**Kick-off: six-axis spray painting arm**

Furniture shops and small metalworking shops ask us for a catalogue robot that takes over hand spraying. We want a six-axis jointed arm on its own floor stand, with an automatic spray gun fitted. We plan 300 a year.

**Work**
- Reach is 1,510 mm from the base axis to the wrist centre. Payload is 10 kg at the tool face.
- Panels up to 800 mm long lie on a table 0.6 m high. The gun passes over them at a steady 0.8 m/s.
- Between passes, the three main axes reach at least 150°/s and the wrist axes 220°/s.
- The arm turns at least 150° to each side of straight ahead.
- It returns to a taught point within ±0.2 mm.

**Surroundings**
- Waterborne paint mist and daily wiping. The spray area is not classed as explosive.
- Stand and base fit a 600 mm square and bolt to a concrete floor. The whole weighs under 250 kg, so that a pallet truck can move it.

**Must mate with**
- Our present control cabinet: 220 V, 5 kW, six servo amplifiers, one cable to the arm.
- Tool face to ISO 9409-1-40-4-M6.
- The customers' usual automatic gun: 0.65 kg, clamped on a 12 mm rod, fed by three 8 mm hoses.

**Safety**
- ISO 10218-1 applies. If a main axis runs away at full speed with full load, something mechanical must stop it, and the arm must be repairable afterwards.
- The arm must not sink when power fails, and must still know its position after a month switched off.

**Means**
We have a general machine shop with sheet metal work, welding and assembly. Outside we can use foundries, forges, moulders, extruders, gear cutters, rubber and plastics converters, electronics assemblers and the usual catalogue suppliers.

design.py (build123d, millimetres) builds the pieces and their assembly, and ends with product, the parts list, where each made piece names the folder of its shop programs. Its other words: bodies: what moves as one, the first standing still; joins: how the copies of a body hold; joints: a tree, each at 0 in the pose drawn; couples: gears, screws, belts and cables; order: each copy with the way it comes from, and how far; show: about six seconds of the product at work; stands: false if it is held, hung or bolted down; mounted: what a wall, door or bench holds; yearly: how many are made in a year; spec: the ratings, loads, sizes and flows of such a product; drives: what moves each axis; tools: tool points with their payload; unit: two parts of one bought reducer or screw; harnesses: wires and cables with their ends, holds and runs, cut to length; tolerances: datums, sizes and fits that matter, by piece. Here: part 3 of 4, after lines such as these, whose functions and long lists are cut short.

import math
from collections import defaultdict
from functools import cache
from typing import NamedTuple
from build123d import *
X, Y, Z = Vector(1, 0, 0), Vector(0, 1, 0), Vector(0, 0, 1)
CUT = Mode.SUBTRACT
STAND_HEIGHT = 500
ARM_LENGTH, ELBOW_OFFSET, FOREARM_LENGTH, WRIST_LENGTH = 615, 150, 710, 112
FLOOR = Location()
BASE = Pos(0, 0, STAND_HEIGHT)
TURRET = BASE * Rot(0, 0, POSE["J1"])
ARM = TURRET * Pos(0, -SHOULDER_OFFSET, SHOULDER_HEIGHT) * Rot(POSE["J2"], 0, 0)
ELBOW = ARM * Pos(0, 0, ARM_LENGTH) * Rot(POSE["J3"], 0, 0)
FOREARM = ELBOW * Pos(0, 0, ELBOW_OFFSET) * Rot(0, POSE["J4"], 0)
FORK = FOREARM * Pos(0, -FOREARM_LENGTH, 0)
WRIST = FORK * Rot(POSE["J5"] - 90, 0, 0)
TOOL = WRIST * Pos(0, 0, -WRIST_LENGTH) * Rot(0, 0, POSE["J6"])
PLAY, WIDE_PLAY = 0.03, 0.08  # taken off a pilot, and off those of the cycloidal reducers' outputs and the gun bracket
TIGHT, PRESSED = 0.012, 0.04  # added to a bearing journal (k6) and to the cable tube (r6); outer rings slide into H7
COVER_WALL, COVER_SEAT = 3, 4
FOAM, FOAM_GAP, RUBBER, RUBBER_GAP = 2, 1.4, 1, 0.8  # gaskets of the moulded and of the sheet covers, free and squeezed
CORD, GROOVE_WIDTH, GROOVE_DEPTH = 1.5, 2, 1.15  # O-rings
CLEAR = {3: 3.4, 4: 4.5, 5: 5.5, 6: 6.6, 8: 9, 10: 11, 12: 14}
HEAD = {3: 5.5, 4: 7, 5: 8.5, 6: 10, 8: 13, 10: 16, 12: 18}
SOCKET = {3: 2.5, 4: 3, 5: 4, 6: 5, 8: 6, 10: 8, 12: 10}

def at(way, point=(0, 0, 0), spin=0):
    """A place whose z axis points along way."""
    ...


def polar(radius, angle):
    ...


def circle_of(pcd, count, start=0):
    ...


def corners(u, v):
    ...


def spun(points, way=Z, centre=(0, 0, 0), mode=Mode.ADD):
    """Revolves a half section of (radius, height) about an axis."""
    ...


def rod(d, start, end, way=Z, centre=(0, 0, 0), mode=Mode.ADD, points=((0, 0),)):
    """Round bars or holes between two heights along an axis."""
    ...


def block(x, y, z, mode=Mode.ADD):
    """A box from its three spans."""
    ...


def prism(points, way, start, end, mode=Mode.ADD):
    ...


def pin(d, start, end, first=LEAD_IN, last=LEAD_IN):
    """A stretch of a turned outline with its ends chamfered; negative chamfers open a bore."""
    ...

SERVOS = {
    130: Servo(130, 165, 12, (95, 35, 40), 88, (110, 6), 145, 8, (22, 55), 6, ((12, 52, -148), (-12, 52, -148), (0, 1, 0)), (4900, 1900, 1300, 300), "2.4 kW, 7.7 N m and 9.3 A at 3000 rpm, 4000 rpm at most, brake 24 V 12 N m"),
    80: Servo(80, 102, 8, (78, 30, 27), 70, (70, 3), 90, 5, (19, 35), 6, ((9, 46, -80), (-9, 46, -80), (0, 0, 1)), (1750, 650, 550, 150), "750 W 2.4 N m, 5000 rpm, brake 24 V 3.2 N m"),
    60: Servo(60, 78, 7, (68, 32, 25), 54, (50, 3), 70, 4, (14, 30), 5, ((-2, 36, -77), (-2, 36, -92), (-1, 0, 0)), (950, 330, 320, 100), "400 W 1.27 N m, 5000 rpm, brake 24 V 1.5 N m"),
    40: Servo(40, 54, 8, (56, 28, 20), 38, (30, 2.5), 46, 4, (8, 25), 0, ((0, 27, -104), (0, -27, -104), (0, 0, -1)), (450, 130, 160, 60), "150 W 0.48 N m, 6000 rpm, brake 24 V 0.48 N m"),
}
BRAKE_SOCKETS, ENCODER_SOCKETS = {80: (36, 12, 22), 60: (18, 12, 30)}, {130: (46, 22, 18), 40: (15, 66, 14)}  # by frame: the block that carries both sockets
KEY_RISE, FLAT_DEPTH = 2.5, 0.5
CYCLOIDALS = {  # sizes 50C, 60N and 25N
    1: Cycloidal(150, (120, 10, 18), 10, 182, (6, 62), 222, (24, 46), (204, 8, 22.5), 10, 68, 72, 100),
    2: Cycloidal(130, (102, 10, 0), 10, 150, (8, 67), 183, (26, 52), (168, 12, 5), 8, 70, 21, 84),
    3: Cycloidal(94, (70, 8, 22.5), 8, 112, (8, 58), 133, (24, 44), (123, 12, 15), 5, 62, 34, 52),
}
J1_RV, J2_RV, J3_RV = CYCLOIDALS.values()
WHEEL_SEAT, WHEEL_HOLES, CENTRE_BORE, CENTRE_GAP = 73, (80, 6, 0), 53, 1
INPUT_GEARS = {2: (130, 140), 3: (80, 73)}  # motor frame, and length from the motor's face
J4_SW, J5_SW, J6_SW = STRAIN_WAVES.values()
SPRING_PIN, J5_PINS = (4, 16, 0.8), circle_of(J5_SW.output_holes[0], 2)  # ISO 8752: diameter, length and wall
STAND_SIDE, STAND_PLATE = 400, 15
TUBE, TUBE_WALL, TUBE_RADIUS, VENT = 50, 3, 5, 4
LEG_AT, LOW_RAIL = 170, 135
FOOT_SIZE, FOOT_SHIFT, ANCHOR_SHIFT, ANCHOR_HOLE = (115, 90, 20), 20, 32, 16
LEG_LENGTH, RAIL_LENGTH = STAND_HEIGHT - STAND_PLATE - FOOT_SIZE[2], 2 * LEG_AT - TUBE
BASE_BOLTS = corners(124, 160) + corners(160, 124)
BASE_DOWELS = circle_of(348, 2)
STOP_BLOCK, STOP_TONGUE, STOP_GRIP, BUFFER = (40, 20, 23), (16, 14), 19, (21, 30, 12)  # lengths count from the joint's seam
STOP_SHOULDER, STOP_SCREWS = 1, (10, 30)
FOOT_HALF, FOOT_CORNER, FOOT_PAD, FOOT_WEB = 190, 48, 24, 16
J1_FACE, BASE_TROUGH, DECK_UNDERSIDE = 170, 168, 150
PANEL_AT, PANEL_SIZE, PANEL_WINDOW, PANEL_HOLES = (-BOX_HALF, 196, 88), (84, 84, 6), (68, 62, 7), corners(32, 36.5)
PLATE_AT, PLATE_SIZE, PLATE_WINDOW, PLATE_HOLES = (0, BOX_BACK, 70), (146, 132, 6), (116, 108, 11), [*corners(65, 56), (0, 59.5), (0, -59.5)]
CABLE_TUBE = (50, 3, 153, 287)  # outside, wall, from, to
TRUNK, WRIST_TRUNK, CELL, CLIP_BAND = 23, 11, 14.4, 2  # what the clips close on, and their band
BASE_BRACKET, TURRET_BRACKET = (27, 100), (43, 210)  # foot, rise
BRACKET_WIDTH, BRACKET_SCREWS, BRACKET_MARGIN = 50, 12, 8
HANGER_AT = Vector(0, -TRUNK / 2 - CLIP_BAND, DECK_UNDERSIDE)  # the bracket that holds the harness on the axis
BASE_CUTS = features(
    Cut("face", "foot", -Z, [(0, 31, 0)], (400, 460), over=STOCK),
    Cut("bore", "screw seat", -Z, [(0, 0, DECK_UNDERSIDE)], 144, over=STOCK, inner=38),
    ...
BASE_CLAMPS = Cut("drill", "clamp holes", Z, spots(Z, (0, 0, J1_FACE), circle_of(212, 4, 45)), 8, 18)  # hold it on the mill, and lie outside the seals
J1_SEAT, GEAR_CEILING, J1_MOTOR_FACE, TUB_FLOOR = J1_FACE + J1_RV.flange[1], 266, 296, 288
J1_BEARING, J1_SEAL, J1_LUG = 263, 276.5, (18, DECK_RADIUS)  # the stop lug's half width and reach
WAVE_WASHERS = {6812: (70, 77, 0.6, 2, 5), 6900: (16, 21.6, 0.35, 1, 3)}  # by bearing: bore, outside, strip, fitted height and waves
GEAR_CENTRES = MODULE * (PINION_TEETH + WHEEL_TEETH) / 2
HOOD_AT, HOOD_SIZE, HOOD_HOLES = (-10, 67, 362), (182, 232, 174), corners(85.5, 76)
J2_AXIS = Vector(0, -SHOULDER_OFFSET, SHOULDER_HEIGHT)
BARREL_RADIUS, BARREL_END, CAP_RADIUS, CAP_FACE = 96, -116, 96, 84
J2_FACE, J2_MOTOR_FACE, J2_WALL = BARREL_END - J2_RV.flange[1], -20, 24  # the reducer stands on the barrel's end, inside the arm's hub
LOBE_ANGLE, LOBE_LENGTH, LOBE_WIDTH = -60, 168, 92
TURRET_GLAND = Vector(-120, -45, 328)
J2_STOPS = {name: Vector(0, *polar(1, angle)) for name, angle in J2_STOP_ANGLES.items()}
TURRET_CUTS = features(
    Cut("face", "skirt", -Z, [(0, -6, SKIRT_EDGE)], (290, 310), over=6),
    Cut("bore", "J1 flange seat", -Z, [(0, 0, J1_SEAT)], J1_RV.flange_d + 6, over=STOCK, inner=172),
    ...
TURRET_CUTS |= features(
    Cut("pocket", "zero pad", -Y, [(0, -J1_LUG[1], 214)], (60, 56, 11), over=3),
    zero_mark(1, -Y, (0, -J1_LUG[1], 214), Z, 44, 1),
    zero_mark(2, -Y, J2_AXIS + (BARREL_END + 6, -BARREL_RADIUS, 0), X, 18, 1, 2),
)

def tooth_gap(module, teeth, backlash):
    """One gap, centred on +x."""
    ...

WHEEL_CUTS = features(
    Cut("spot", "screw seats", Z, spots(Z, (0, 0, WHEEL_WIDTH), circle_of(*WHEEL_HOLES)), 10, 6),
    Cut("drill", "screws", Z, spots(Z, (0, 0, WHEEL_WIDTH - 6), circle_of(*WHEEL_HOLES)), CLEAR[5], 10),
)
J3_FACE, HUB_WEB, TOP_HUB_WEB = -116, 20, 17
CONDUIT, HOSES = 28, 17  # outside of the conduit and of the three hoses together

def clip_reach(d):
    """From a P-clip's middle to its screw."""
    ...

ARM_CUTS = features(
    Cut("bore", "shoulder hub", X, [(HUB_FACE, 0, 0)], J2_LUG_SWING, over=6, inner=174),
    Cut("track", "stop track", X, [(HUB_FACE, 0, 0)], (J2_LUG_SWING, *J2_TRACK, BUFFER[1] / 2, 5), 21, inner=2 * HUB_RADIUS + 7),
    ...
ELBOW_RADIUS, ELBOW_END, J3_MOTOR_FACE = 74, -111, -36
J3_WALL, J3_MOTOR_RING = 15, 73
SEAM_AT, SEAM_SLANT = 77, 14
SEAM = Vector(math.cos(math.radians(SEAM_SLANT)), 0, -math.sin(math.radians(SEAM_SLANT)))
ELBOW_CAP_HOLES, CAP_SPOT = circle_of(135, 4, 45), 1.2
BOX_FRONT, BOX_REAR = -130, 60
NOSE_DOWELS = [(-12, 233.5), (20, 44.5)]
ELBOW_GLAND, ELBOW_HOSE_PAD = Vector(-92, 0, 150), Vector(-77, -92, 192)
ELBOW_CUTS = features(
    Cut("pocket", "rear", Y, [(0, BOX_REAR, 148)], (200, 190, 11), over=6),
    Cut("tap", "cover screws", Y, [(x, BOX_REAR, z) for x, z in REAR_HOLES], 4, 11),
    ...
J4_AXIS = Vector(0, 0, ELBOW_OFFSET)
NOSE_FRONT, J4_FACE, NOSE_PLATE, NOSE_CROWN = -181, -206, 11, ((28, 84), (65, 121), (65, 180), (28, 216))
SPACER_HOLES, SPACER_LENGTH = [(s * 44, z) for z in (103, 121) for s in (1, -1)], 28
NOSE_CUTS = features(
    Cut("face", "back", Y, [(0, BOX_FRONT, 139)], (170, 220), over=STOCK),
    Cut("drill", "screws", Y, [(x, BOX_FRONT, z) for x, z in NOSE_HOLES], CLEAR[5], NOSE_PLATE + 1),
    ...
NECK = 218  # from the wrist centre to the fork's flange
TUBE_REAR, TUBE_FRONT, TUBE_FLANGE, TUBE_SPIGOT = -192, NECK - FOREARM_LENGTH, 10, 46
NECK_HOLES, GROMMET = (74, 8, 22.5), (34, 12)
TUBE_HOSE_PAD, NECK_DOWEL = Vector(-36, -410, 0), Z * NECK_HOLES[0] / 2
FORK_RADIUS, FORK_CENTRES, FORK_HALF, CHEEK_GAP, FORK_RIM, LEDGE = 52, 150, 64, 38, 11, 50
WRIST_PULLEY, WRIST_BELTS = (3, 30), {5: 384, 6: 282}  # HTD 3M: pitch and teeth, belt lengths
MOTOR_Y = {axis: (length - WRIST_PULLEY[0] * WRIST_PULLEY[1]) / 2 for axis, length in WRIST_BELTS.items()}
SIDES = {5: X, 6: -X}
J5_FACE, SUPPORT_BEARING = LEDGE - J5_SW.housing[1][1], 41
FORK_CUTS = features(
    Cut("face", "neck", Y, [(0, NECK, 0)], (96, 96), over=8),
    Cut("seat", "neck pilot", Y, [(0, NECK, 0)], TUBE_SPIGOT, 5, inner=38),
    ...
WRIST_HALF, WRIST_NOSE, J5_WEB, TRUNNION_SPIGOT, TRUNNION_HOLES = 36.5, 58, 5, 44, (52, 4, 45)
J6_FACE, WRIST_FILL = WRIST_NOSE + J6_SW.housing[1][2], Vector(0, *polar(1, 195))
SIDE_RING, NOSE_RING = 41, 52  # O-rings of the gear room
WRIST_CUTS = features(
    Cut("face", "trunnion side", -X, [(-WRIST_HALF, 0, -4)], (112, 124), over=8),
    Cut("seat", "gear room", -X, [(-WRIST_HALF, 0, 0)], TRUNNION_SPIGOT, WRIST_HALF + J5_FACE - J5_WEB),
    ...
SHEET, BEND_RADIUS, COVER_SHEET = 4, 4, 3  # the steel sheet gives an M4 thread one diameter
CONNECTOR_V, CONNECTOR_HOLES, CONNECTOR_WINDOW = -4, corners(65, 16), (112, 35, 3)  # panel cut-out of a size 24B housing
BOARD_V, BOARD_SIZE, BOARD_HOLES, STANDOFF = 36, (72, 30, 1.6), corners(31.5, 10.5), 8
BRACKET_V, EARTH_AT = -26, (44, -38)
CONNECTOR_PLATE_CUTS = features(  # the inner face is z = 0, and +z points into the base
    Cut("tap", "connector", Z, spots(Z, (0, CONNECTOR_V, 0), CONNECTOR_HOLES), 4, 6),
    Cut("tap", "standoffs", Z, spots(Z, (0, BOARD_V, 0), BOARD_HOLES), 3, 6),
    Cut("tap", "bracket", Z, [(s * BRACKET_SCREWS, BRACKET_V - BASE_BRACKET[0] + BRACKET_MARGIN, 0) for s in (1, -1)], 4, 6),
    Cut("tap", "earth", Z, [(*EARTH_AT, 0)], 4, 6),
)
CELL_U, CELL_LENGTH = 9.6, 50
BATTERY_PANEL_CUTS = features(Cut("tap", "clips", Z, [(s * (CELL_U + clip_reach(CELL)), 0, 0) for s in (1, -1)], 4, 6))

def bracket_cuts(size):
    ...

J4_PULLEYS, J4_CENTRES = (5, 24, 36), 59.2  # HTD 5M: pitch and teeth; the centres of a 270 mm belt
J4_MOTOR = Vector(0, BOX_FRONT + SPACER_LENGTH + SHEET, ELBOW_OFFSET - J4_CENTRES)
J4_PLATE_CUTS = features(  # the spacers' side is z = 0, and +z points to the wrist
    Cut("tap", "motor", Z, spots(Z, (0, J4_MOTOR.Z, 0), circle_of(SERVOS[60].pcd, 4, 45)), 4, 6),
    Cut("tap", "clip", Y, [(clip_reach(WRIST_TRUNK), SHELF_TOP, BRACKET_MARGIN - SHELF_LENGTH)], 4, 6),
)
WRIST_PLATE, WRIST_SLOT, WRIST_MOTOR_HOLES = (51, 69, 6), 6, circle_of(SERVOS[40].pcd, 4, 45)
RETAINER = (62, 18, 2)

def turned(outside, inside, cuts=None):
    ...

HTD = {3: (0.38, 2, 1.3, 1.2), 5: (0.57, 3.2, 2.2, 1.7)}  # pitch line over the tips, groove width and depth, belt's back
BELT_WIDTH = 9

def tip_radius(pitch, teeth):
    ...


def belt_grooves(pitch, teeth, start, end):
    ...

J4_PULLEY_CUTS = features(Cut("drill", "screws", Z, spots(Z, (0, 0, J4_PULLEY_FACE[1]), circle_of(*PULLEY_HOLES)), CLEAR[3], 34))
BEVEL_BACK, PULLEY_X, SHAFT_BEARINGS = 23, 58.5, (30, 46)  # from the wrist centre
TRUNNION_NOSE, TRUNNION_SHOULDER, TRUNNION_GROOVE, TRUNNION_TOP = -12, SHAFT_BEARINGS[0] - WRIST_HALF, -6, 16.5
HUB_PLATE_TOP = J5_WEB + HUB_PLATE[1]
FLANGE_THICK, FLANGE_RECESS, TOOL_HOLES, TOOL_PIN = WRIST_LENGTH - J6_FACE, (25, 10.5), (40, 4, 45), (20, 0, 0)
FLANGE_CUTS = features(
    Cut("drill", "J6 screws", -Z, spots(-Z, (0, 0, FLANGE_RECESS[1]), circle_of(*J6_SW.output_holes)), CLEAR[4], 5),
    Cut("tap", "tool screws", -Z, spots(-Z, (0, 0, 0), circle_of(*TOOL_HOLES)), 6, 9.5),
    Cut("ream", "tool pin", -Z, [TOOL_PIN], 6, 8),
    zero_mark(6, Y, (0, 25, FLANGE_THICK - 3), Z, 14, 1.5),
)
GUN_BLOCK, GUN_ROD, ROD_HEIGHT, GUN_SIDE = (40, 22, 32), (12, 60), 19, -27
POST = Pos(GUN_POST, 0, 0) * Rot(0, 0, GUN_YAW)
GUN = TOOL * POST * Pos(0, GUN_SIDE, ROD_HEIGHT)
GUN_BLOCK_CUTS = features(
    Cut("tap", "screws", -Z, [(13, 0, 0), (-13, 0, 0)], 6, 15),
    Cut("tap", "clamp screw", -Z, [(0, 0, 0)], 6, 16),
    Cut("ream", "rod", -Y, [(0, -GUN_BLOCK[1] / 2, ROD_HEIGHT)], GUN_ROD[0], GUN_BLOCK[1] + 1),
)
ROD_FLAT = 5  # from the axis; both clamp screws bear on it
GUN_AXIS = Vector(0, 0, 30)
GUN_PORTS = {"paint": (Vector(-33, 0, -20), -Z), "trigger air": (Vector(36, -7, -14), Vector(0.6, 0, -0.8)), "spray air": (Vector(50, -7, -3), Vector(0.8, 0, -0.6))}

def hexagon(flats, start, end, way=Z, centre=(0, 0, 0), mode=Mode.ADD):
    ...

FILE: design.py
def make_spray_gun():
    """It sprays toward -x; the origin is the middle of its rod hole."""
    with BuildPart() as part:
        prism([(-26, 45, 3), (-26, 8, 4), (-14, 6), (-14, -13, 4), (14, -13, 4), (14, 4), (24, 8), (24, 45, 3)], -Y, -14, 14)
        chamfer(part.edges().group_by(Axis.Y)[0] + part.edges().group_by(Axis.Y)[-1], 1.5)
        spun([(0, -60), (2, -60), (3, -57), (11, -56), (11, -54), (16, -54, 1.5), (16, -42, 1.5), (12.5, -42), (12.5, 20), (15, 20), (15, 42, 3), (6, 42), (6, 44), (9, 44, 1), (9, 50, 2), (0, 50)], X, GUN_AXIS)  # air cap, nut, cylinder, needle knob
        rod(2, -53, -43, X, GUN_AXIS, CUT, circle_of(32.6, 18, 10))  # knurl of the cap nut
        for s in (1, -1):  # horns
            prism([(-55, 30 + s * 5), (-65, 30 + s * 9), (-65, 30 + s * 12), (-53, 30 + s * 13)], -Y, -4, 4)
        spun([(0, 44), (4, 44), (4, 50), (7, 50, 1), (7, 56, 1.5), (0, 56)], Z, (14, 0, 0))  # fan valve
        spun([(0, 13), (4, 13), (4, 18), (6.5, 18, 1), (6.5, 25, 1.5), (0, 25)], -Y, (-4, 0, 30))  # spray air valve
        for mouth, way in GUN_PORTS.values():  # G1/4 fittings for 8 mm hose
            rod(10, -42, -1, way, mouth)
            hexagon(13, -20, -13, way, mouth)
            rod(12.5, -10, 0, way, mouth)
        rod(GUN_ROD[0], -20, 20, Y, mode=CUT)
        rod(6, -14, 0, mode=CUT)
    return part.part


# ---------------------------------------------------------------- standard parts
def make_screw(d, length):
    with BuildPart() as part:
        spun([(0, -length), *pin(d, -length, 0, min(0.12 * d, 0.6), 0), *pin(HEAD[d], 0, d, 0, d / 10), (0, d)])
        hexagon(SOCKET[d], 0.45 * d, d, mode=CUT)
    return part.part


def make_set_screw(d, length):
    with BuildPart() as part:
        spun([(0, -length), *pin(d, -length, 0, 0.12 * d, 0), (0, 0)])
        hexagon(d / 2, -0.4 * length, 0, mode=CUT)
    return part.part


def make_dowel(d, length):
    return turned(pin(d, 0, length), [(0, 0), (0, length)])


def make_ring(bore, outside, width):
    return turned(pin(outside, 0, width, 0, 0), pin(bore, 0, width, 0, 0))


BEARINGS = {6812: (60, 78, 10), 6900: (10, 22, 6)}


def make_bearing_ring(number, outer):
    """The row of balls is drawn as a ridge of the inner ring, which runs in the outer ring's groove"""
    bore, outside, width = BEARINGS[number]
    race, back = (bore + 0.32 * (outside - bore)) / 2 + PLAY * outer, (outside if outer else bore) / 2
    with BuildPart() as part:
        spun([(back, 0), (race, 0), (race, width / 4), (race + width / 4, width / 2), (race, 3 * width / 4), (race, width), (back, width)])
    return part.part


def make_wave_washer(number):
    """It is drawn 0.15 into the bearing's outer ring at z = 0, and into the face behind it."""
    bore, outside, strip, height, waves = WAVE_WASHERS[number]
    middle = (height - strip) / 2
    rims = [Edge.make_spline([Vector(*polar(d / 2, a), middle + (middle + 0.15) * math.cos(math.radians(waves * a))) for a in range(0, 360, 45 // waves)], periodic=True) for d in (bore, outside)]
    with BuildPart() as part:
        add(Solid.extrude(Face.make_surface_from_curves(*rims), Z * strip))
    return part.part


def make_spring_pin():
    d, length, wall = SPRING_PIN
    with BuildPart() as part:
        spun(pin(d + PRESSED, 0, length, 0.4, 0.4) + pin(d - 2 * wall, 0, length, 0, 0)[::-1])
        block((0, d), (-0.15, 0.15), (0, length), CUT)
    return part.part


def make_o_ring(bore):
    with BuildPart() as part:
        Torus((bore + CORD) / 2, CORD / 2)
    return part.part


def make_lip_seal(bore, outside, width):
    """It is open toward the grease, at z = 0."""
    lip, height = bore / 2 - 0.1, (outside - bore) / 2 + 0.2
    with BuildPart() as part:
        spun([(lip + u * height, v * width) for u, v in ((1, 0), (1, 1), (0.15, 1), (0, 0.3), (0.2, 0.12), (0.4, 0.75), (0.73, 0.75), (0.73, 0))])
    return part.part


def make_blanking_plug():
    with BuildPart() as part:
        spun([(0, -8), *pin(8.2, -8, 0, 1, 0), *pin(12, 0, 2, 0), (0, 2)])
    return part.part


def make_grease_plug():
    with BuildPart() as part:
        spun([(0, -8), *pin(10, -8, 0, 0.6, 0), *pin(14, 0, 3, 0), (0, 3)])
        hexagon(5, -2, 3, mode=CUT)
    return part.part


def make_anchor():
    """Stud, washer and nut; what lies in the concrete is left off"""
    with BuildPart() as part:
        spun([(0, -FOOT_SIZE[2]), (6, -FOOT_SIZE[2]), (6, 0), (14, 0), (14, 3), *pin(12, 3, 26, 0, 1), (0, 26)])
        hexagon(18, 3, 14)
    return part.part


def make_standoff():
    with BuildPart() as part:
        hexagon(5.5, 0, STANDOFF)
        rod(3, -SHEET, 0)
        rod(3, 2, STANDOFF, mode=CUT)
    return part.part


CLIPS = {WRIST_TRUNK: (9, 4), CELL: (9, 4), TRUNK: (9, 4), HOSES: (12, 5), CONDUIT: (12, 5)}  # DIN 3016: width of the band, and its screw


def make_clip(d):
    """A rubber-lined P-clip round the z axis; it lies on y = -d / 2 - 2."""
    r, (width, screw) = d / 2 + CLIP_BAND, CLIPS[d]
    with BuildPart() as part:
        rod(2 * r, -width / 2, width / 2)
        block((0, clip_reach(d) + 6), (-r, CLIP_BAND - r), (-width / 2, width / 2))
        rod(d - 0.2, -width, width, mode=CUT)
        rod(CLEAR[screw], -r, 0, Y, (clip_reach(d), 0, 0), CUT)
    return part.part


GUIDE, GUIDE_TAB, GUIDE_REACH = (26, 48, 30), 8, 30  # bore, outside and width of the ring


def make_hose_guide():
    """A slide ring with bell mouths round the z axis; like a P-clip, it lies toward -y."""
    bore, outside, width = (size / 2 for size in GUIDE)
    with BuildPart() as part:
        spun([(bore, -width, 8), (outside, -width), (outside, width), (bore, width, 8)])
        block((0, GUIDE_REACH + 7), (-outside, GUIDE_TAB - outside), (-8, 8))
        rod(CLEAR[5], -outside, 0, Y, (GUIDE_REACH, 0, 0), CUT)
    return part.part


LUG, EARTH_WASHER = 0.8, 1.2


def make_earth_screw():
    """Its captive washer lies on z = 0."""
    with BuildPart() as part:
        with Locations((0, 0, EARTH_WASHER)):
            add(make_screw(4, 6))
        rod(8, 0, EARTH_WASHER)
    return part.part


GLAND_LENGTH = 28


def make_conduit_gland():
    with BuildPart() as part:
        spun([(0, -12), *pin(32, -12, 0, last=0), *pin(37, 0, GLAND_LENGTH, 0, 2), (0, GLAND_LENGTH)])
        hexagon(38, 0, 8)
        rod(CONDUIT, -12, GLAND_LENGTH, mode=CUT)
    return part.part


def make_grommet():
    return turned(pin(GROMMET[0] + 0.2, 0, GROMMET[1]), pin(WRIST_TRUNK - 0.2, 0, GROMMET[1], -2, -2))


INSERT, INSERT_EARS, INSERT_BACK, MODULE_PITCH = ((-52, 52), (-17, 17)), ((-56, 56), (-15, 15), (22, 25)), 8, 14.6
PIN_MODULES = ((1, 4, 4), (1, 4, 4), (2, 4, 2.5), (2, 4, 2.5), (2, 6, 1.6), (4, 9, 1))  # columns, rows and pin: 40 A twice, 16 A twice, 10 A, signals


def make_connector_housing():
    with BuildPart() as part:
        with BuildSketch():
            RectangleRounded(140, 45, 4)
        extrude(amount=4)
        with BuildSketch():
            RectangleRounded(120, 43, 5)
        extrude(amount=29)
        for s in (1, -1):  # locking levers
            for side in ((21.5, 23.5), (-23.5, -21.5)):
                prism([(s * 30, 12, 3), (s * 50, 12, 3), (s * 58, 42, 2), (s * 50, 42), (s * 30, 34, 2)], -Y, *side)
            block((s * 51, s * 56), (-22, 22), (39, 42))
        block(*INSERT, (0, 30), CUT)
        block(*INSERT_EARS, CUT)
        rod(CLEAR[4], 0, 4, points=CONNECTOR_HOLES, mode=CUT)
    return part.part


def make_connector_insert():
    """The arm is the load, so it has the pins; the two earth pins of the frame stand ahead of the others."""
    with BuildPart() as part:
        block(*INSERT, (-INSERT_BACK, 26))
        block(*INSERT_EARS)
        for k, (columns, rows, d) in enumerate(PIN_MODULES):
            x = MODULE_PITCH * (k - 2.5)
            block((x - 6, x + 6), (-15, 15), (16, 26), CUT)
            with BuildSketch(Plane((x, 0, 16))):
                with GridLocations(11 / columns, 28 / rows, columns, rows):
                    Circle(d / 2)
            extrude(amount=8)
        rod(4, 26, 32, points=circle_of(96, 2))
    return part.part


def make_j4_motor_pulley():
    r, s = tip_radius(5, J4_PULLEYS[1]), SERVOS[60]
    with BuildPart() as part:
        spun([(7, 6), (14, 6), (14, 15), (r + 3, 15), (r + 3, 16), (r, 16), (r, 27), (r + 3, 27), (r + 3, 28), (7, 28)])
        belt_grooves(5, J4_PULLEYS[1], 16, 27)
        block((0, 7 + KEY_RISE + 0.3), (-s.key / 2, s.key / 2), (0, 30), CUT)
        rod(4, 0, 15, Y, (0, 0, 10.5), CUT)
    return part.part


def make_wrist_pulley(flanged):
    """The motor's pulley guides the belt; the driven one is plain, so that the belt slides on."""
    r = tip_radius(*WRIST_PULLEY)
    with BuildPart() as part:
        spun([(4, 0), (r, 0), (r, 12), (10, 12), (10, 17), (4, 17)])
        belt_grooves(*WRIST_PULLEY, 0, 12)
        for z in (0, 11) if flanged else ():
            spun([(4, z), (r + 2, z), (r + 2, z + 1), (4, z + 1)])
        rod(3, 0, 11, X, (0, 0, 14.5), CUT)
    return part.part


def make_belt(pitch, first, second, centres):
    """From a pulley at the origin to one on +x; teeth are drawn on the free spans only"""
    _, width, depth, back = HTD[pitch]
    a, b = tip_radius(pitch, first), tip_radius(pitch, second)
    angle = math.degrees(math.acos((a - b) / centres))
    with BuildPart() as part:
        with BuildSketch():
            for grow, mode in ((back, Mode.ADD), (0, CUT)):
                p, q = Vector(*polar(a + grow, angle)), Vector(*polar(b + grow, angle)) + (centres, 0)
                with BuildLine():
                    Line(p, q)
                    ThreePointArc(q, (centres + b + grow, 0), (q.X, -q.Y))
                    Line((q.X, -q.Y), (p.X, -p.Y))
                    ThreePointArc((p.X, -p.Y), (-a - grow, 0), p)
                make_face(mode=mode)
            teeth = [p + (q - p).normalized() * pitch * k - Vector(*polar(depth - 0.2 - width / 2, angle)) for k in range(3, int((q - p).length / pitch) - 1)]
            with Locations(*[(t.X, s * t.Y) for t in teeth for s in (1, -1)]):
                Circle(width / 2 - 0.1)
        extrude(amount=BELT_WIDTH)
    return part.part


BEVEL_MODULE, BEVEL_TEETH, BEVEL_FACE = 1.25, 20, 6


def make_mitre_gear():
    """The apex of its pitch cone is the origin."""
    cone, lean = BEVEL_MODULE * BEVEL_TEETH / math.sqrt(2), math.sqrt(0.5)
    heel = lambda h: Vector((cone + h) * lean, (cone - h) * lean)
    tip, root, toe = heel(BEVEL_MODULE), heel(-2 * BEVEL_MODULE), 1 - BEVEL_FACE / cone
    gap = tooth_gap(BEVEL_MODULE, BEVEL_TEETH / lean, 0.12).face()
    back_cone = Plane((0, 0, cone / lean), x_dir=(lean, 0, -lean), z_dir=(lean, 0, lean))
    sections = [gap.moved(back_cone.location).scale(f, about=(0, 0, 0)) for f in (toe - 0.1, 1.05)]
    with BuildPart() as space:
        loft(sections, ruled=True)
    with BuildPart() as part:
        spun([(4, root.Y * toe), *((p.X, p.Y) for p in (root * toe, tip * toe, tip, root)), (10, root.Y), (10, BEVEL_BACK), (4, BEVEL_BACK)])
        with PolarLocations(0, BEVEL_TEETH):
            add(space.part, mode=CUT)
        rod(3, 0, 11, X, (0, 0, 18.5), CUT)
    return part.part


# ---------------------------------------------------------------- where every copy goes, and in which order
PLACES, BODIES, JOINS, HOLDS, SCREWS = defaultdict(list), defaultdict(list), [], {}, {}
MOTORS, MOTOR_PLACES, MOTOR_FRAMES, GUIDES, LUGS, LAID = {}, {}, {}, {}, {}, {}
# Cap screws are of class 12.9. They and the set screws go in with medium thread lock, but for those of the ABS covers, which it would crack.
# Heads that bear on A356-T6 are tightened to 160 MPa on it; the forearm's twelve M4 then hold 240 N m.
BRIGHT_SCREWS = ((3, 16), (4, 20), (6, 12), (6, 16), (8, 30), (8, 35))  # zinc flake: of the J6 case, the forearm's flange, the gun bracket, the stops and the J3 hub


def put(piece, place, body):
    PLACES[piece].append(place)
    BODIES[body].append(f"{piece}-{len(PLACES[piece])}")
    return BODIES[body][-1]


def copies(piece, shape):
    return [place * shape for place in PLACES[piece]]


def point(frame, p=(0, 0, 0)):
    return [round(v, 4) for v in (frame * Pos(Vector(p))).position]


def heading(frame, way=Z):
    return [round(v, 7) for v in (frame * Pos(Vector(way))).position - frame.position]


def fit(names, frame=FLOOR, way=Z, travel=60):
    return {"put": [names] if isinstance(names, str) else names, "from": heading(frame, way), "travel": travel}


def group(name, steps, frame, way, travel):
    return [{"group": name, "steps": [{"put": steps[0]["put"]}, *steps[1:]]}, fit("@" + name, frame, way, travel)]


def screws(frame, body, way, points, d, length, grip, travel=None):
    """Cap screws into the threads at points, through so much grip."""
    piece = f"Screw M{d}x{length}"
    SCREWS[piece] = {"bought": f"ISO4762 M{d}x{length}", "finish": "zinc steel" if (d, length) in BRIGHT_SCREWS else "blackened steel"}
    return fit([put(piece, frame * at(way, Vector(p) + way * grip), body) for p in points], frame, way, travel or length + 5)


def from_the_side(step, reach):
    """A ring of screws under an overhang: each is brought in across the axis first."""
    places = [PLACES[piece][int(n) - 1].position for piece, _, n in (name.rpartition("-") for name in step["put"])]
    middle = sum(places, Vector()) / len(places)
    return [{"put": [name], "path": [Vector(step["from"]) * step["travel"], (p - middle).normalized() * reach]} for name, p in zip(step["put"], places)]


def screws_into(frame, body, cut, length, grip):
    return screws(frame, body, cut.way, cut.points, cut.size, length, grip)


def plugs(frame, body, cut):
    return fit([put("Grease plug", frame * at(cut.way, p), body) for p in cut.points], frame, cut.way, 15)


def o_ring(bore, place, z, way, body, travel=70):
    """It is laid into the face groove at z, which opens toward way."""
    return fit(put(f"O-ring {bore}", place * Pos(0, 0, z - way * GROOVE_DEPTH / 2), body), place, Z * way, travel)


def bearing(number, place, inner_body, outer_body):
    return [put(f"Bearing {number} inner ring", place, inner_body), put(f"Bearing {number} outer ring", place, outer_body)]


def set_screw(size, place, way, height, radius, body):
    return fit(put("Set screw " + size, place * at(way, way * radius + Z * height), body), place, way, 9)


def clip(name, frame, body, d, hole, way, tab, length=10):
    """A P-clip on the face that looks toward way, and its screw."""
    place = frame * Plane(Vector(hole) - tab * clip_reach(d) + way * (d / 2 + CLIP_BAND), x_dir=tab, z_dir=tab.cross(way)).location
    HOLDS[name] = {"by": put(f"P-clip {d:.0f}", place, body), "at": point(place), "along": heading(place)}
    return [fit(HOLDS[name]["by"], frame, way, 20), screws(frame, body, way, [hole], CLIPS[d][1], length, CLIP_BAND)]


def closed_clip(name, *where):
    """A P-clip that is closed round a harness which lies there."""
    steps = clip(name, *where)
    HOLDS[name]["after"] = steps[-1]["put"][0]
    return steps


def earth(name, frame, body, cut, out):
    """An earth screw on the ring lug of a bond."""
    seat = Vector(cut.points[0])
    screw = put("Earth screw", frame * at(cut.way, seat + cut.way * LUG), body)
    LUGS[name] = {"on": screw, "by": "ring M4", "at": point(frame, seat), "out": heading(frame, out), "row": heading(frame, cut.way), "after": screw}
    return fit(screw, frame, cut.way, 15)


def guide(frame, body, hole, rise):
    """A hose guide that hangs from its screw on the left side; the hoses climb through it at rise degrees."""
    along, tab = Vector(0, *polar(1, rise)), Vector(0, *polar(1, rise + 90))
    place = frame * Plane(hole - tab * GUIDE_REACH - X * GUIDE[1] / 2, x_dir=tab, z_dir=-along).location
    GUIDES[body] = [point(place, Z * s) for s in (GUIDE[2], 0, -GUIDE[2])]
    return [fit(put("Hose guide", place, body), frame, -X, 20), screws(frame, body, -X, [hole], 5, 16, GUIDE_TAB)]


def gland(name, frame, body, mouth):
    place = frame * at(-X, mouth)
    HOLDS[name] = {"by": put("Conduit gland", place, body), "at": point(place, (0, 0, GLAND_LENGTH - 8)), "along": heading(place)}
    return fit(HOLDS[name]["by"], place, Z, 20)


def servo(axis, frame, place, body, spin=0):
    MOTOR_PLACES[axis], MOTOR_FRAMES[axis] = place, frame
    MOTORS[axis] = {part: put(f"Servo {frame} {part}", place, body) for part in ("stator", "brake", "encoder")}
    MOTORS[axis]["rotor"] = put(f"Servo {frame} rotor", place * Rot(0, 0, spin), f"J{axis} rotor")
    return fit(list(MOTORS[axis].values()), place, -Z, 150)


def stop(frame, body, cut):
    """A stop block with its buffer on the two threads of cut."""
    back = (Vector(cut.points[1]) - cut.points[0]).normalized()
    place = frame * Plane(cut.points[0] - back * STOP_SCREWS[0], x_dir=back, z_dir=cut.way).location
    steel, rubber = put("Stop block", place, body), put("Stop buffer", place * Pos(0, 0, STOP_BLOCK[2] - BUFFER[2]), body)
    JOINS.append([rubber, steel, "glue"])
    return [*group(steel.lower(), [fit(steel), fit(rubber, place, -X, 20)], place, Z, 20), screws_into(frame, body, cut, 35 if cut.depth > 16 else 30, STOP_GRIP)]

def stand_steps():
    feet, legs, rails = [], [], []
    for x, y in corners(LEG_AT, LEG_AT):
        place = Pos(x, y, 0) * Rot(0, 0, 0 if x > 0 else 180) * Pos(FOOT_SHIFT, 0, 0)
        feet.append(put("Stand foot", place, "base"))
        legs.append(put("Stand leg", Pos(x, y, FOOT_SIZE[2]), "base"))
        put("Floor anchor", place * Pos(ANCHOR_SHIFT, 0, FOOT_SIZE[2]), "base")
    top = put("Stand top", Pos(0, 0, STAND_HEIGHT - STAND_PLATE), "base")
    for k in range(4):
        side = Rot(0, 0, 90 * k)
        pair = [put("Stand rail", side * at(-X, (RAIL_LENGTH / 2, LEG_AT, z)), "base") for z in (LOW_RAIL, STAND_HEIGHT - STAND_PLATE - TUBE / 2)]
        rails.append(fit(pair, side, Y, 70))
        # MIG fillet welds
        JOINS.extend([a, b, "weld"] for a, b in ((legs[k], feet[k]), (legs[k], top), (pair[1], top), *((rail, legs[(k + n) % 4]) for rail in pair for n in (0, 1))))
    dowels = [put("Dowel 10x20", BASE * Pos(*p, -12), "base") for p in BASE_DOWELS]
    JOINS.extend([dowel, top, "press"] for dowel in dowels)
    return [{"put": feet}, fit(legs), *rails, fit(top), fit([f"Floor anchor-{k + 1}" for k in range(4)]), fit(dowels)]


J1_UNIT = TURRET * at(-Z, (0, 0, J1_FACE))
J2_UNIT = TURRET * at(-X, J2_AXIS + X * J2_FACE)
J3_UNIT = ELBOW * at(-X, (J3_FACE, 0, 0))
HANGER = BASE * at(-Z, HANGER_AT, 180)


def j1_steps():
    carrier = BASE * at(-Z, (0, 0, J1_FACE))
    wheel = TURRET * at(Z, (0, 0, J1_FACE + WHEEL_SEAT), 90)
    motor = TURRET * at(-Z, (0, GEAR_CENTRES, J1_MOTOR_FACE), 90)
    pinion = motor * Rot(0, 0, 180)
    rings = bearing(6812, TURRET * Pos(0, 0, J1_BEARING), "J1 input", "turret")
    blanks = [put("Blanking plug", BASE * Pos(p.X, p.Y, BASE_TROUGH), "base") for p in BASE_CLAMPS.points]
    JOINS.extend([*([piece, "Base-1", "press"] for piece in ("Cable tube-1", *blanks)), ["Lip seal-1", "Turret-1", "press"], [rings[0], "J1 wheel-1", "press"]])
    reducer = [
        fit([put("J1 reducer case", J1_UNIT, "turret"), put("J1 reducer carrier", carrier, "base"), put("J1 centre gear", J1_UNIT * Rot(0, 0, 90), "J1 input")]),
        o_ring(J1_RV.case_d, J1_UNIT, -J1_RV.flange[1], -1, "turret"),
        o_ring(J1_RV.o_ring, carrier, 0, 1, "base"),
        fit(put("J1 wheel", wheel, "J1 input")),
        screws(wheel, "J1 input", Z, WHEEL_CUTS["screws"].points, 5, 16, 0),
        fit(rings),
        fit(put("J1 wave washer", TURRET * Pos(0, 0, J1_BEARING + BEARINGS[6812][2]), "turret"))]
    turret = [
        fit(put("Turret", TURRET, "turret")),
        fit(put("Lip seal", TURRET * Pos(0, 0, J1_SEAL), "turret"), TURRET, -Z, 110),
        *group("J1 reducer", reducer, TURRET, -Z, 120),
        screws_into(TURRET, "turret", TURRET_CUTS["J1 case screws"], 40, 22)]
    foot = [
        fit(put("Base", BASE, "base")),
        fit(put("Cable tube", BASE * Pos(0, 0, CABLE_TUBE[2]), "base")),
        fit(blanks),
        *group("turret", turret, BASE, Z, 150),
        screws(carrier, "base", Z, circle_of(*J1_RV.output_holes), 10, 35, J1_FACE - DECK_UNDERSIDE),
        fit(put("Base bracket", HANGER, "base"), BASE, -Z, 160),
        screws_into(BASE, "base", BASE_CUTS["bracket screws"], 12, SHEET)]
    drive = [
        servo(1, 130, motor, "turret", 180),
        o_ring(SERVOS[130].spigot[0], motor, GROOVE_DEPTH, 1, "turret"),
        fit(put("J1 pinion", pinion, "J1 rotor"), motor),
        set_screw("M6x8", pinion, Y, 21, 19, "J1 rotor")]
    return [
        *group("foot", foot, BASE, Z, 60),
        *from_the_side(fit([put("Washer M12", BASE * Pos(*p, FOOT_PAD), "base") for p in BASE_BOLTS], travel=30), 400),
        *from_the_side(screws(BASE, "base", Z, BASE_BOLTS, 12, 40, FOOT_PAD + 2.5, 60), 400),
        *stop(BASE, "base", BASE_CUTS["stop screws"]),
        *group("J1 motor", drive, TURRET, Z, 140),
        screws_into(TURRET, "turret", TURRET_CUTS["J1 motor screws"], 25, 12),
        plugs(TURRET, "turret", TURRET_CUTS["J1 fill"]),
        plugs(BASE, "base", BASE_CUTS["J1 drain"])]


def barrel_steps(axis, frame, body, cuts, unit, carrier, motor, lengths):
    """The cycloidal reducer and the motor of J2 or J3; lengths: case, motor and axial screws."""
    c, (size, tip) = CYCLOIDALS[axis], INPUT_GEARS[axis]
    reducer = [  # the input gear is screwed to the motor's shaft on the bench, and goes in with the motor
        fit([put(f"J{axis} reducer case", unit, body), put(f"J{axis} reducer carrier", carrier, "upper arm"), put(f"J{axis} input gear", motor, f"J{axis} rotor")]),
        o_ring(c.case_d, unit, -c.flange[1], -1, body),
        o_ring(c.o_ring, carrier, 0, 1, "upper arm")]
    if axis == 2:  # the O-ring goes in on the spigot; that of J3 is too short for this, and its ring lies in a groove
        drive = group("J2 motor", [servo(axis, size, motor, body), o_ring(SERVOS[size].spigot[0], motor, GROOVE_DEPTH, 1, body)], frame, X, 200)
    else:
        drive = [o_ring(J3_MOTOR_RING, motor, 0, -1, body, 150), {**servo(axis, size, motor, body), "travel": 200}]
    return [
        *group(f"J{axis} reducer", reducer, frame, -X, 120),
        screws_into(frame, body, cuts[f"J{axis} case screws"], lengths[0], c.flange[1] - c.flange[0]),
        *drive,
        screws_into(frame, body, cuts[f"J{axis} motor screws"], lengths[1], SERVOS[size].flange),
        screws(motor, f"J{axis} rotor", Z, [(0, 0, tip)], 6, lengths[2], 0),
        plugs(frame, body, cuts[f"J{axis} fill"])]


def hub_steps(axis, carrier, web, length):
    c = CYCLOIDALS[axis]
    return [fit(put(f"J{axis} hub ring", carrier * Pos(0, 0, web), "upper arm"), carrier, Z, 90), screws(carrier, "upper arm", Z, circle_of(*c.output_holes), c.output_screw, length, web + SHEET)]


def j2_steps():
    carrier = ARM * at(-X, (J2_FACE, 0, 0))
    motor = TURRET * at(-X, J2_AXIS + X * J2_MOTOR_FACE, -90 - LOBE_ANGLE)
    return [
        *barrel_steps(2, TURRET, "turret", TURRET_CUTS, J2_UNIT, carrier, motor, (40, 25, 100)),
        fit(put("Upper arm", ARM, "upper arm"), ARM, -X, 80),
        *hub_steps(2, carrier, HUB_WEB, 40),
        plugs(ARM, "upper arm", ARM_CUTS["grease drains"]),
        *(step for name in J2_STOPS for step in stop(TURRET, "turret", TURRET_CUTS[name + " stop screws"]))]


def j3_steps():
    carrier = ARM * at(-X, (J3_FACE, 0, ARM_LENGTH))
    motor = ELBOW * at(-X, (J3_MOTOR_FACE, 0, 0), -90)
    elbow = [fit(put("Elbow housing", ELBOW, "elbow")), *barrel_steps(3, ELBOW, "elbow", ELBOW_CUTS, J3_UNIT, carrier, motor, (30, 16, 50))]
    return [
        *group("elbow", elbow, ARM, X, 60),
        *hub_steps(3, carrier, TOP_HUB_WEB, 35),
        *(step for name in ("front", "rear") for step in stop(ARM, "upper arm", ARM_CUTS[name + " stop screws"]))]


def belt(piece, place, body):
    """It is hung slack round the motor's flanged pulley on the bench, and slides over the plain pulley as the motor goes in."""
    return {"put": [put(piece, place, body)], "in_place": "wound"}


def j4_steps():
    unit, output = ELBOW * at(-Y, J4_AXIS + Y * J4_FACE), FOREARM * at(-Y, (0, J4_FACE, 0))
    pulley = ELBOW * at(Y, J4_AXIS + Y * (J4_FACE + J4_SW.shaft[-1][2] - 3))
    motor, plate = ELBOW * at(-Y, J4_MOTOR), ELBOW * at(-Y, (0, BOX_FRONT + SPACER_LENGTH, 0))
    dowels = [put("Dowel 5x12", ELBOW * at(Y, (x, BOX_FRONT - 6, z)), "elbow") for x, z in NOSE_DOWELS]
    # The dowels are m6 in H7 in the elbow, a light drive fit, and trapped between blind holes
    JOINS.extend([*([d, "Elbow housing-1", "press"] for d in dowels), ["Guard tube-1", "Forearm tube-1", "press"], ["Cable grommet-1", "Forearm tube-1", "press"]])
    HOLDS["neck"] = {"by": "Cable grommet-1", "at": point(FOREARM, (0, TUBE_FRONT + 2, 0)), "along": heading(FOREARM, Y), "after": "Cable grommet-1"}
    drive = [
        fit(put("J4 motor plate", plate, "elbow")),
        servo(4, 60, motor, "elbow"),
        screws(motor, "elbow", -Z, circle_of(SERVOS[60].pcd, 4, 45), 4, 12, SERVOS[60].flange),
        fit(put("J4 motor pulley", motor, "J4 rotor"), motor),
        set_screw("M4x6", motor, Y, 10.5, 13, "J4 rotor"),
        belt("J4 belt", ELBOW * at(-Y, J4_MOTOR - Y * 17, 90), "elbow")]
    tube = [fit(put("Forearm tube", FOREARM, "forearm")), fit(put("Guard tube", FOREARM * at(Y, (0, J4_FACE, 0)), "forearm"), FOREARM, Y)]
    flange = screws(output, "forearm", Z, circle_of(*J4_SW.output_holes), 4, 20, TUBE_FLANGE)
    LAID["Wrist"] = flange["put"][-1]
    cassette = [
        fit(put("J4 housing", ELBOW, "elbow")),
        fit([put("J4 reducer housing", unit, "elbow"), put("J4 reducer output", output, "forearm"), put("J4 wave generator", unit, "J4 input")], unit),
        screws_into(ELBOW, "elbow", NOSE_CUTS["J4 case screws"], 30, 20),
        fit(put("J4 pulley", pulley, "J4 input"), pulley),
        screws(pulley, "J4 input", Z, J4_PULLEY_CUTS["screws"].points, 3, 40, 0),
        fit([put("Motor spacer", ELBOW * at(Y, (x, BOX_FRONT, z)), "elbow") for x, z in SPACER_HOLES], ELBOW, Y),
        *group("J4 motor", drive, ELBOW, Y, 60),
        screws_into(ELBOW, "elbow", NOSE_CUTS["spacer screws"], 40, SPACER_LENGTH + SHEET),
        *group("forearm tube", tube, FOREARM, -Y, 130),
        *from_the_side(flange, 150),
        *closed_clip("elbow", plate, "elbow", WRIST_TRUNK, J4_PLATE_CUTS["clip"].points[0], Y, X, 6),
        fit(put("Cable grommet", FOREARM * at(Y, (0, TUBE_FRONT - 4, 0)), "forearm"), FOREARM, -Y)]
    return [
        fit(dowels, ELBOW, -Y, 20),
        *group("J4 drive", cassette, ELBOW, -Y, 180),
        screws_into(ELBOW, "elbow", ELBOW_CUTS["nose screws"], 20, 10)]


def wrist_pulley(piece, place, body):
    return [fit(put(piece, place, body), place, Z, 25), set_screw("M3x6", place, X, 14.5, 9.5, body)]


def mitre_gear(place, body):
    return [fit(put("Gear shim", place * Pos(0, 0, BEVEL_BACK), body), place, -Z, 25), fit(put("Mitre gear", place, body), place, -Z, 25), set_screw("M3x6", place, X, 18.5, 9.5, body)]


def wrist_motor_steps(axis):
    way = SIDES[axis]
    motor = FORK * at(way, way * LEDGE + Y * MOTOR_Y[axis])
    drive = [
        fit(put("Wrist motor plate", motor, "forearm")),
        servo(axis, 40, motor, "forearm"),
        screws(motor, "forearm", -Z, WRIST_MOTOR_HOLES, 4, 12, SERVOS[40].flange),
        *wrist_pulley("Wrist pulley", motor * Pos(0, 0, PULLEY_X - LEDGE), f"J{axis} rotor"),
        belt(f"J{axis} belt", FORK * at(way, way * (PULLEY_X + 1.5)), "forearm")]
    bolts = screws_into(FORK, "forearm", FORK_CUTS[f"J{axis} plate screws"], 10, SHEET)
    LAID[axis] = bolts["put"][-1]
    return [*group(f"J{axis} motor", drive, FORK, way, 130), bolts]


def wrist_steps():
    j5, j5_output = FORK * at(-X, (J5_FACE, 0, 0)), WRIST * at(-X, (J5_FACE, 0, 0))
    j6 = WRIST * at(-Z, (0, 0, -J6_FACE))
    trunnion, shaft = WRIST * at(-X, (-WRIST_HALF, 0, 0)), WRIST * at(-X, spin=180 / BEVEL_TEETH)
    support = bearing(6812, FORK * at(-X, (-SUPPORT_BEARING, 0, 0)), "wrist", "forearm")
    near, far = (bearing(6900, shaft * Pos(0, 0, z), "J6 shaft", "wrist") for z in SHAFT_BEARINGS)
    dowel = put("Dowel 5x12", FORK * at(Y, NECK_DOWEL + Y * (NECK - 6)), "forearm")
    JOINS.extend([[support[0], "Trunnion-1", "press"], ["Wrist seal-1", "Trunnion-1", "press"], [dowel, "Wrist fork-1", "press"], [near[0], "Cross shaft-1", "press"], [far[0], "Cross shaft-1", "press"]])
    pins = [put("Spring pin", j5_output * Pos(*p, HUB_PLATE_TOP - SPRING_PIN[1]) * Rot(0, 0, 90), "wrist") for p in J5_PINS]
    JOINS.extend([name, piece, "press"] for name in pins for piece in ("J5 hub plate-1", "Wrist body-1", "J5 reducer output-1"))
    spindle = [fit(put("Cross shaft", shaft, "J6 shaft")), fit(near, shaft, -Z, 30), fit(far, shaft, Z, 35)]
    cartridge = [
        fit(put("Trunnion", trunnion, "wrist")),
        fit(support, trunnion, -Z, 35),
        fit(put("Wrist seal", trunnion * Pos(0, 0, TRUNNION_NOSE), "wrist"), trunnion, -Z, 15),
        fit(put(f"O-ring {SIDE_RING}", trunnion * Pos(0, 0, TRUNNION_GROOVE), "wrist"), trunnion, -Z, 15),
        *group("cross shaft", spindle, trunnion, Z, 50),
        *mitre_gear(shaft, "J6 shaft")]
    nose = [
        fit([put("J6 reducer housing", j6, "wrist"), put("J6 reducer output", TOOL * at(-Z, (0, 0, FLANGE_THICK)), "flange"), put("J6 wave generator", j6, "J6 input")]),
        *mitre_gear(WRIST * at(-Z), "J6 input")]
    gear_room = [
        fit(put("Wrist body", WRIST, "wrist")),
        o_ring(SIDE_RING, WRIST * at(X), J5_FACE, 1, "wrist"),
        o_ring(NOSE_RING, WRIST * at(-Z), WRIST_NOSE, 1, "wrist"),
        plugs(WRIST, "wrist", WRIST_CUTS["drain"])]
    wrist = [
        fit(put("Wrist fork", FORK, "forearm")),
        fit(dowel, FORK, Y, 20),
        *group("wrist body", gear_room, FORK, -Y, 130),
        fit([put("J5 reducer housing", j5, "forearm"), put("J5 reducer output", j5_output, "wrist"), put("J5 wave generator", j5, "J5 input")], FORK, X),
        screws_into(FORK, "forearm", FORK_CUTS["J5 case screws"], 12, 7),
        fit(put("J5 hub plate", j5_output, "wrist"), j5_output, Z, 110),
        fit(pins, j5_output, Z, 110),
        screws(j5_output, "wrist", Z, circle_of(*J5_SW.output_holes), 4, 16, HUB_PLATE_TOP, 110),
        *group("trunnion", cartridge, trunnion, Z, 70),
        fit(put("Wrist wave washer", trunnion * Pos(0, 0, TRUNNION_TOP - WAVE_WASHERS[6900][3]), "wrist"), trunnion),
        fit(put("Bearing retainer", trunnion * Pos(0, 0, TRUNNION_TOP), "wrist"), trunnion),
        screws_into(WRIST, "wrist", WRIST_CUTS["trunnion screws"], 25, TRUNNION_TOP + RETAINER[2]),
        *group("J6 reducer", nose, WRIST, -Z, 70),
        screws_into(WRIST, "wrist", WRIST_CUTS["J6 case screws"], 16, 8),
        *wrist_pulley("Plain pulley", FORK * at(X, (PULLEY_X, 0, 0)), "J5 input"),
        *wrist_pulley("Plain pulley", shaft * Pos(0, 0, PULLEY_X), "J6 shaft"),
        plugs(WRIST, "wrist", WRIST_CUTS["fill"])]
    return [
        *group("wrist", wrist, FORK, -Y, 40),
        *from_the_side(screws_into(FORK, "forearm", FORK_CUTS["neck screws"], 20, TUBE_FLANGE), 150),
        *wrist_motor_steps(5),
        *wrist_motor_steps(6),
        earth("fork lug", FORK, "forearm", FORK_CUTS["earth"], Vector(0, *polar(1, 115))),
        fit(put("Tool flange", TOOL, "flange"), TOOL, -Z),
        screws(TOOL, "flange", -Z, FLANGE_CUTS["J6 screws"].points, 4, 12, 0)]


PLATE_SEAT, PANEL_SEAT, ON_RUBBER = BASE * at(-Y, PLATE_AT), BASE * at(X, PANEL_AT), Pos(0, 0, -RUBBER_GAP)
CONNECTOR_PLATE, BATTERY_PANEL = PLATE_SEAT * ON_RUBBER, PANEL_SEAT * ON_RUBBER
CONNECTOR = CONNECTOR_PLATE * at(-Z, (0, CONNECTOR_V, -SHEET))


def cable_way_steps():
    bracket = TURRET * at(Z, (TURRET_CUTS["bracket screws"].points[0][0] - TURRET_BRACKET[0] + BRACKET_MARGIN, 0, TUB_FLOOR), 90)
    LAID["Arm"] = "Conduit gland-2"
    return [
        fit(put("Turret bracket", bracket, "turret"), TURRET, Z, 200),
        screws_into(TURRET, "turret", TURRET_CUTS["bracket screws"], 10, SHEET),
        gland("turret gland", TURRET, "turret", TURRET_GLAND),
        gland("elbow gland", ELBOW, "elbow", ELBOW_GLAND),
        earth("turret lug", TURRET, "turret", TURRET_CUTS["earth"], -Y),
        earth("arm lug", ARM, "upper arm", ARM_CUTS["earth"], Z),
        earth("elbow lug", ELBOW, "elbow", NOSE_CUTS["earth"], X),
        *closed_clip("hanger", HANGER, "base", TRUNK, bracket_cuts(BASE_BRACKET)["clip"].points[0], Y, X, 6),  # through the connector's window
        *closed_clip("turret", bracket, "turret", TRUNK, bracket_cuts(TURRET_BRACKET)["clip"].points[0], Y, X, 6),
        *(step for name, hole in zip(("arm foot", "arm head"), ARM_CUTS["clip screws"].points) for step in closed_clip(name, ARM, "upper arm", CONDUIT, hole, -X, Y))]


def connector_steps():
    plate, cuts = CONNECTOR_PLATE, CONNECTOR_PLATE_CUTS
    bracket = plate * Pos(0, BRACKET_V, 0)
    fitted = [
        fit(put("Connector plate", plate, "base")),
        fit([put("Connector housing", CONNECTOR, "base"), put("Connector insert", CONNECTOR, "base")], CONNECTOR),
        screws(CONNECTOR, "base", Z, CONNECTOR_HOLES, 4, 8, 4),
        fit([put("Standoff", plate * Pos(p), "base") for p in cuts["standoffs"].points], plate),
        fit(put("Battery board", plate * Pos(0, BOARD_V, STANDOFF), "base"), plate),
        screws_into(plate, "base", cuts["standoffs"], 6, STANDOFF + BOARD_SIZE[2]),
        fit(put("Base bracket", bracket, "base"), plate),
        screws_into(plate, "base", cuts["bracket"], 8, SHEET),
        earth("plate lug", plate, "base", cuts["earth"], Vector(0.6, 0.8, 0)),
        *closed_clip("base", bracket, "base", TRUNK, bracket_cuts(BASE_BRACKET)["clip"].points[0], Y, X, 6)]
    cells = [fit(put("Battery panel", BATTERY_PANEL, "base"))]
    for s, hole in zip((1, -1), BATTERY_PANEL_CUTS["clips"].points):
        cell = put("Encoder cell", BATTERY_PANEL * at(Y, (s * CELL_U, -CELL_LENGTH / 2, CELL / 2 + CLIP_BAND)), "base")
        cells += [*clip(cell, BATTERY_PANEL, "base", CELL, hole, Z, X * s, 6), fit(cell, BATTERY_PANEL, Y)]
        JOINS.append([HOLDS[cell]["by"], cell, "clamp"])
    return [
        fit(put("Plate gasket", PLATE_SEAT, "base"), BASE, Y),
        earth("base lug", BASE, "base", BASE_CUTS["earth"], Z),
        *group("connector plate", fitted, BASE, Y, 120),
        screws_into(BASE, "base", BASE_CUTS["plate screws"], 10, SHEET + RUBBER_GAP),
        fit(put("Panel gasket", PANEL_SEAT, "base"), BASE, -X),
        *group("battery panel", cells, BASE, -X, 40),
        screws_into(BASE, "base", BASE_CUTS["panel screws"], 10, SHEET + RUBBER_GAP)]


def cover_steps():
    steps = []
    for piece, gasket, frame, body, seat, way, cut, sunk in (
            ("Turret hood", "Hood gasket", TURRET, "turret", Vector(HOOD_AT), Z, TURRET_CUTS["hood screws"], 0),
            ("Shoulder cap", "Shoulder gasket", TURRET, "turret", J2_AXIS + X * CAP_FACE, X, TURRET_CUTS["cap screws"], 0),
            ("Elbow cap", "Elbow gasket", ELBOW, "elbow", X * SEAM_AT, SEAM, ELBOW_CUTS["cap screws"], CAP_SPOT),
            *(("Side cover", "Side gasket", FORK, "forearm", way * FORK_HALF, way, FORK_CUTS[f"J{axis} cover screws"], 0) for axis, way in SIDES.items())):
        steps += [
            fit(put(gasket, frame * at(way, seat), body), frame, cut.way, 220),
            fit(put(piece, frame * at(cut.way, seat + cut.way * FOAM_GAP), body), frame, cut.way, 220),
            screws_into(frame, body, cut, 12, COVER_SEAT + FOAM_GAP + sunk)]
    rear = ELBOW * at(-Y, (0, BOX_REAR, 0))
    return [
        *steps,
        fit(put("Rear gasket", rear, "elbow"), ELBOW, Y),
        fit(put("Elbow cover", rear * ON_RUBBER, "elbow"), ELBOW, Y),
        screws_into(ELBOW, "elbow", ELBOW_CUTS["cover screws"], 10, COVER_SHEET + RUBBER_GAP)]


def gun_steps():
    post = TOOL * POST
    JOINS.append(["Dowel 6x12-1", "Gun bracket-1", "press"])  # m6 in H7, a light drive fit, and trapped between blind holes
    gun = [
        fit(put("Spray gun", GUN, "flange")),
        fit(put("Gun rod", post * at(-Y, (0, 14, ROD_HEIGHT)), "flange"), post, Y, 70),
        fit(put("Set screw M6x8", GUN * at(-Z, (0, 0, -ROD_FLAT - 8)), "flange"), GUN, -Z, 30)]
    bracket = [
        fit(put("Gun bracket", TOOL, "flange")),
        fit(put("Dowel 6x12", TOOL * Pos(TOOL_PIN) * Pos(0, 0, -6), "flange"), TOOL),
        fit(put("Gun block", post, "flange"), TOOL),
        screws_into(post, "flange", GUN_BLOCK_CUTS["screws"], 16, 4),
        *group("gun", gun, post, -Y, 70),
        fit(put("Rod clamp screw", post * at(-Z, (0, 0, ROD_HEIGHT - ROD_FLAT - 45)), "flange"), post, -Z)]
    return [
        *group("gun bracket", bracket, TOOL, -Z, 40),
        screws_into(TOOL, "flange", FLANGE_CUTS["tool screws"], 12, 4),
        *guide(FOREARM, "forearm", TUBE_HOSE_PAD, 24),
        *guide(ELBOW, "elbow", ELBOW_HOSE_PAD, 42),
        *(step for name, hole in zip(("low hoses", "high hoses"), ARM_CUTS["hose screws"].points) for step in clip(name, ARM, "upper arm", HOSES, hole, -X, -Y))]


ORDER = [*stand_steps(), *j1_steps(), *j2_steps(), *j3_steps(), *j4_steps(), *wrist_steps(), *cable_way_steps(), *connector_steps(), *cover_steps(), *gun_steps()]

# ---------------------------------------------------------------- wiring
# The cabinet (220 V, 5 kVA) holds the mains breaker, the six amplifiers, the fused brake relays and the two-channel stop circuit, which takes the torque off and drops the brakes.
# Its cable ends at the connector on the base. From there:
#   U, V, W and PE of each amplifier, 220 V, to pins 1 to 4 of the power plugs: J1 and J2 9.3 A (20 at peak) on AWG14 and 40 A pins;
#     J3 4 A (11 at peak) on AWG18, J4 2.8 A on AWG20, J5 and J6 1.5 A on AWG22, all on 16 A pins
#   24 V from each brake relay, 2.8 A in all: a pair to pins 5 and 6 of the power plugs
#   5 V, 0.1 A and RS-485 from each amplifier's encoder input: two twisted pairs to pins 1 to 4 of the encoder plugs, and their screen to pin 7
#   3.6 V from the two cells through the battery board, 0.2 mA in all: a pair of AWG26 to pins 5 and 6 of the encoder plugs
#   PE from the two leading pins: one to the base, the other through a splice to connector plate, turret, upper arm, J4 housing and fork, each with its own screw
# The wires cross J1 and J4 in a loose spiral wrap, between two holds on the axis, over 434 and 440 mm: at most 380 and 410 degrees a metre,
# which strains the 4.7 mm torsion cables as 178 and 190 would a 10 mm one.
# The sockets of J5 and J6 face the rear of their motors, and are plugged in the open belt rooms.
# The wrist's harness parts from the arm's at two plugs behind the elbow cover.
# The gun's trigger valve and regulators are in the console. Its three hoses run outside the arm, and the paint hose earths it to the pot.
# They slide in two guides, so that J4 to J6 draw up to 600 mm from a reserve loop behind the elbow
# With J5 near an end, the gun meets the fork or its covers in a part of J6's turn: the controller keeps it out of there.
LEADS = {1: (14, 9.3, 16, 0.9), 2: (14, 9.3, 16, 0.9), 3: (18, 4, 24, 0.35), 4: (20, 2.8, 24, 0.25), 5: (22, 1.5, 24, 0.2), 6: (22, 1.5, 24, 0.2)}  # AWG and amps of a phase, and of the brake
ENCODER_CORES = (("5V", 1, "red", 0.1), ("0V", 2, "black", 0.1), ("SD+", 3, "blue", 0.02), ("SD-", 4, "white", 0.02), ("SCREEN", 7, "screen", 0))  # net, pin, colour, amps
HOSE_COIL, HOSE_COIL_D = Vector(-312, -215, 80), 220


def led(frame, *points):
    return [point(frame, p) for p in points]


def end(on, by, frame, p, out, **more):
    return {"on": on, "by": by, "at": point(frame, p), "out": heading(frame, out), **more}


def held(*names):
    return {name: HOLDS[name] for name in names}


def motor_ends(n, **more):
    place, frame = MOTOR_PLACES[n], MOTOR_FRAMES[n]
    power, encoder, out = SERVOS[frame].sockets
    housing = MOTORS[n]["encoder" if frame in ENCODER_SOCKETS else "brake"]
    more |= {"row": heading(place, X if n in SIDES else (Vector(power) - encoder).normalized()), "keyed": "by the axis number on its sleeve"}
    plug, amps = ("Mega-Fit 2x3", 23) if frame == 130 else ("Mini-Fit 2x3", 13)  # Mini-Fit with high-current contacts
    return {f"M{n}": end(housing, plug, place, power, out, amps=amps, **more), f"E{n}": end(housing, "Micro-Fit 2x4", place, encoder, out, **more)}


def motor_pins(n):
    """An axis's pins for phases and brake, those for the battery, and its encoder cable's end with its pins."""
    return [f"M{n}.{k + 1}" for k in range(6)], [f"E{n}.5", f"E{n}.6"], f"E{n}", [core[1] for core in ENCODER_CORES]


def wrist_pins(n):
    """The encoder cable's jacket ends in the belt room, where its cores turn into the plug."""
    power, battery, _, cores = motor_pins(n)
    return power, battery, f"jacket {n}", cores


def base_pins(n):
    power = [*range(4 * n - 3, 4 * n + 1), 23 + 2 * n, 24 + 2 * n]
    return [f"cabinet.{k}" for k in power], [f"battery.{2 * n - 1}", f"battery.{2 * n}"], "cabinet", range(32 + 5 * n, 37 + 5 * n)


def elbow_pins(n):
    first = 7 * (n - 5) + 1
    return [f"power.{first + k}" for k in range(6)], [f"signal.{first + 5}", f"signal.{first + 6}"], "signal", range(first, first + 5)


def leads(axes):
    """Wires and cables of each (axis, pins at one end, pins at the other)."""
    wires, cables = [], []
    for n, *pins in axes:
        (a, b), (awg, amps, brake_awg, brake) = (f(n) for f in pins), LEADS[n]
        singles = [*((f"J{n}_{net}", awg, colour, amps) for net, colour in zip("UVW", ("red", "white", "black"))), ("PE", awg, "green-yellow", 0),
                   (f"J{n}_BK+", brake_awg, "orange", brake), (f"J{n}_BK-", brake_awg, "grey", brake), (f"BAT{n}", 26, "brown", 0.001), ("GND", 26, "violet", 0.001)]
        wires += [[net, p, q, f"AWG{size} {colour} flex", load] for (net, size, colour, load), p, q in zip(singles, a[0] + a[1], b[0] + b[1])]
        cores = [[f"J{n}_{net}", str(p), str(q), colour, load] for (net, _, colour, load), p, q in zip(ENCODER_CORES, a[3], b[3])]
        cables.append({"kind": "2x2x0.14 screened twisted pair robot cable", "from": a[2], "to": b[2], "cores": cores})
    return wires, cables


def bond(start, to, awg):
    return ["PE", start, to, f"AWG{awg} green-yellow flex"]


def elbow_plugs(out, other):
    """They are put on after the wires are threaded."""
    return {name: end("Elbow housing-1", by, ELBOW, p, out, row=heading(ELBOW, Y), mates=f"{other}.{name}", fitted_in_place=True, after=LAID["Arm"])
            for name, by, p in (("power", "Mini-Fit 2x7", (0, 22, 221)), ("signal", "Micro-Fit 2x7", (0, -14, 222)))}


def lugs(*names):
    return {name + " lug": LUGS[name + " lug"] for name in names}
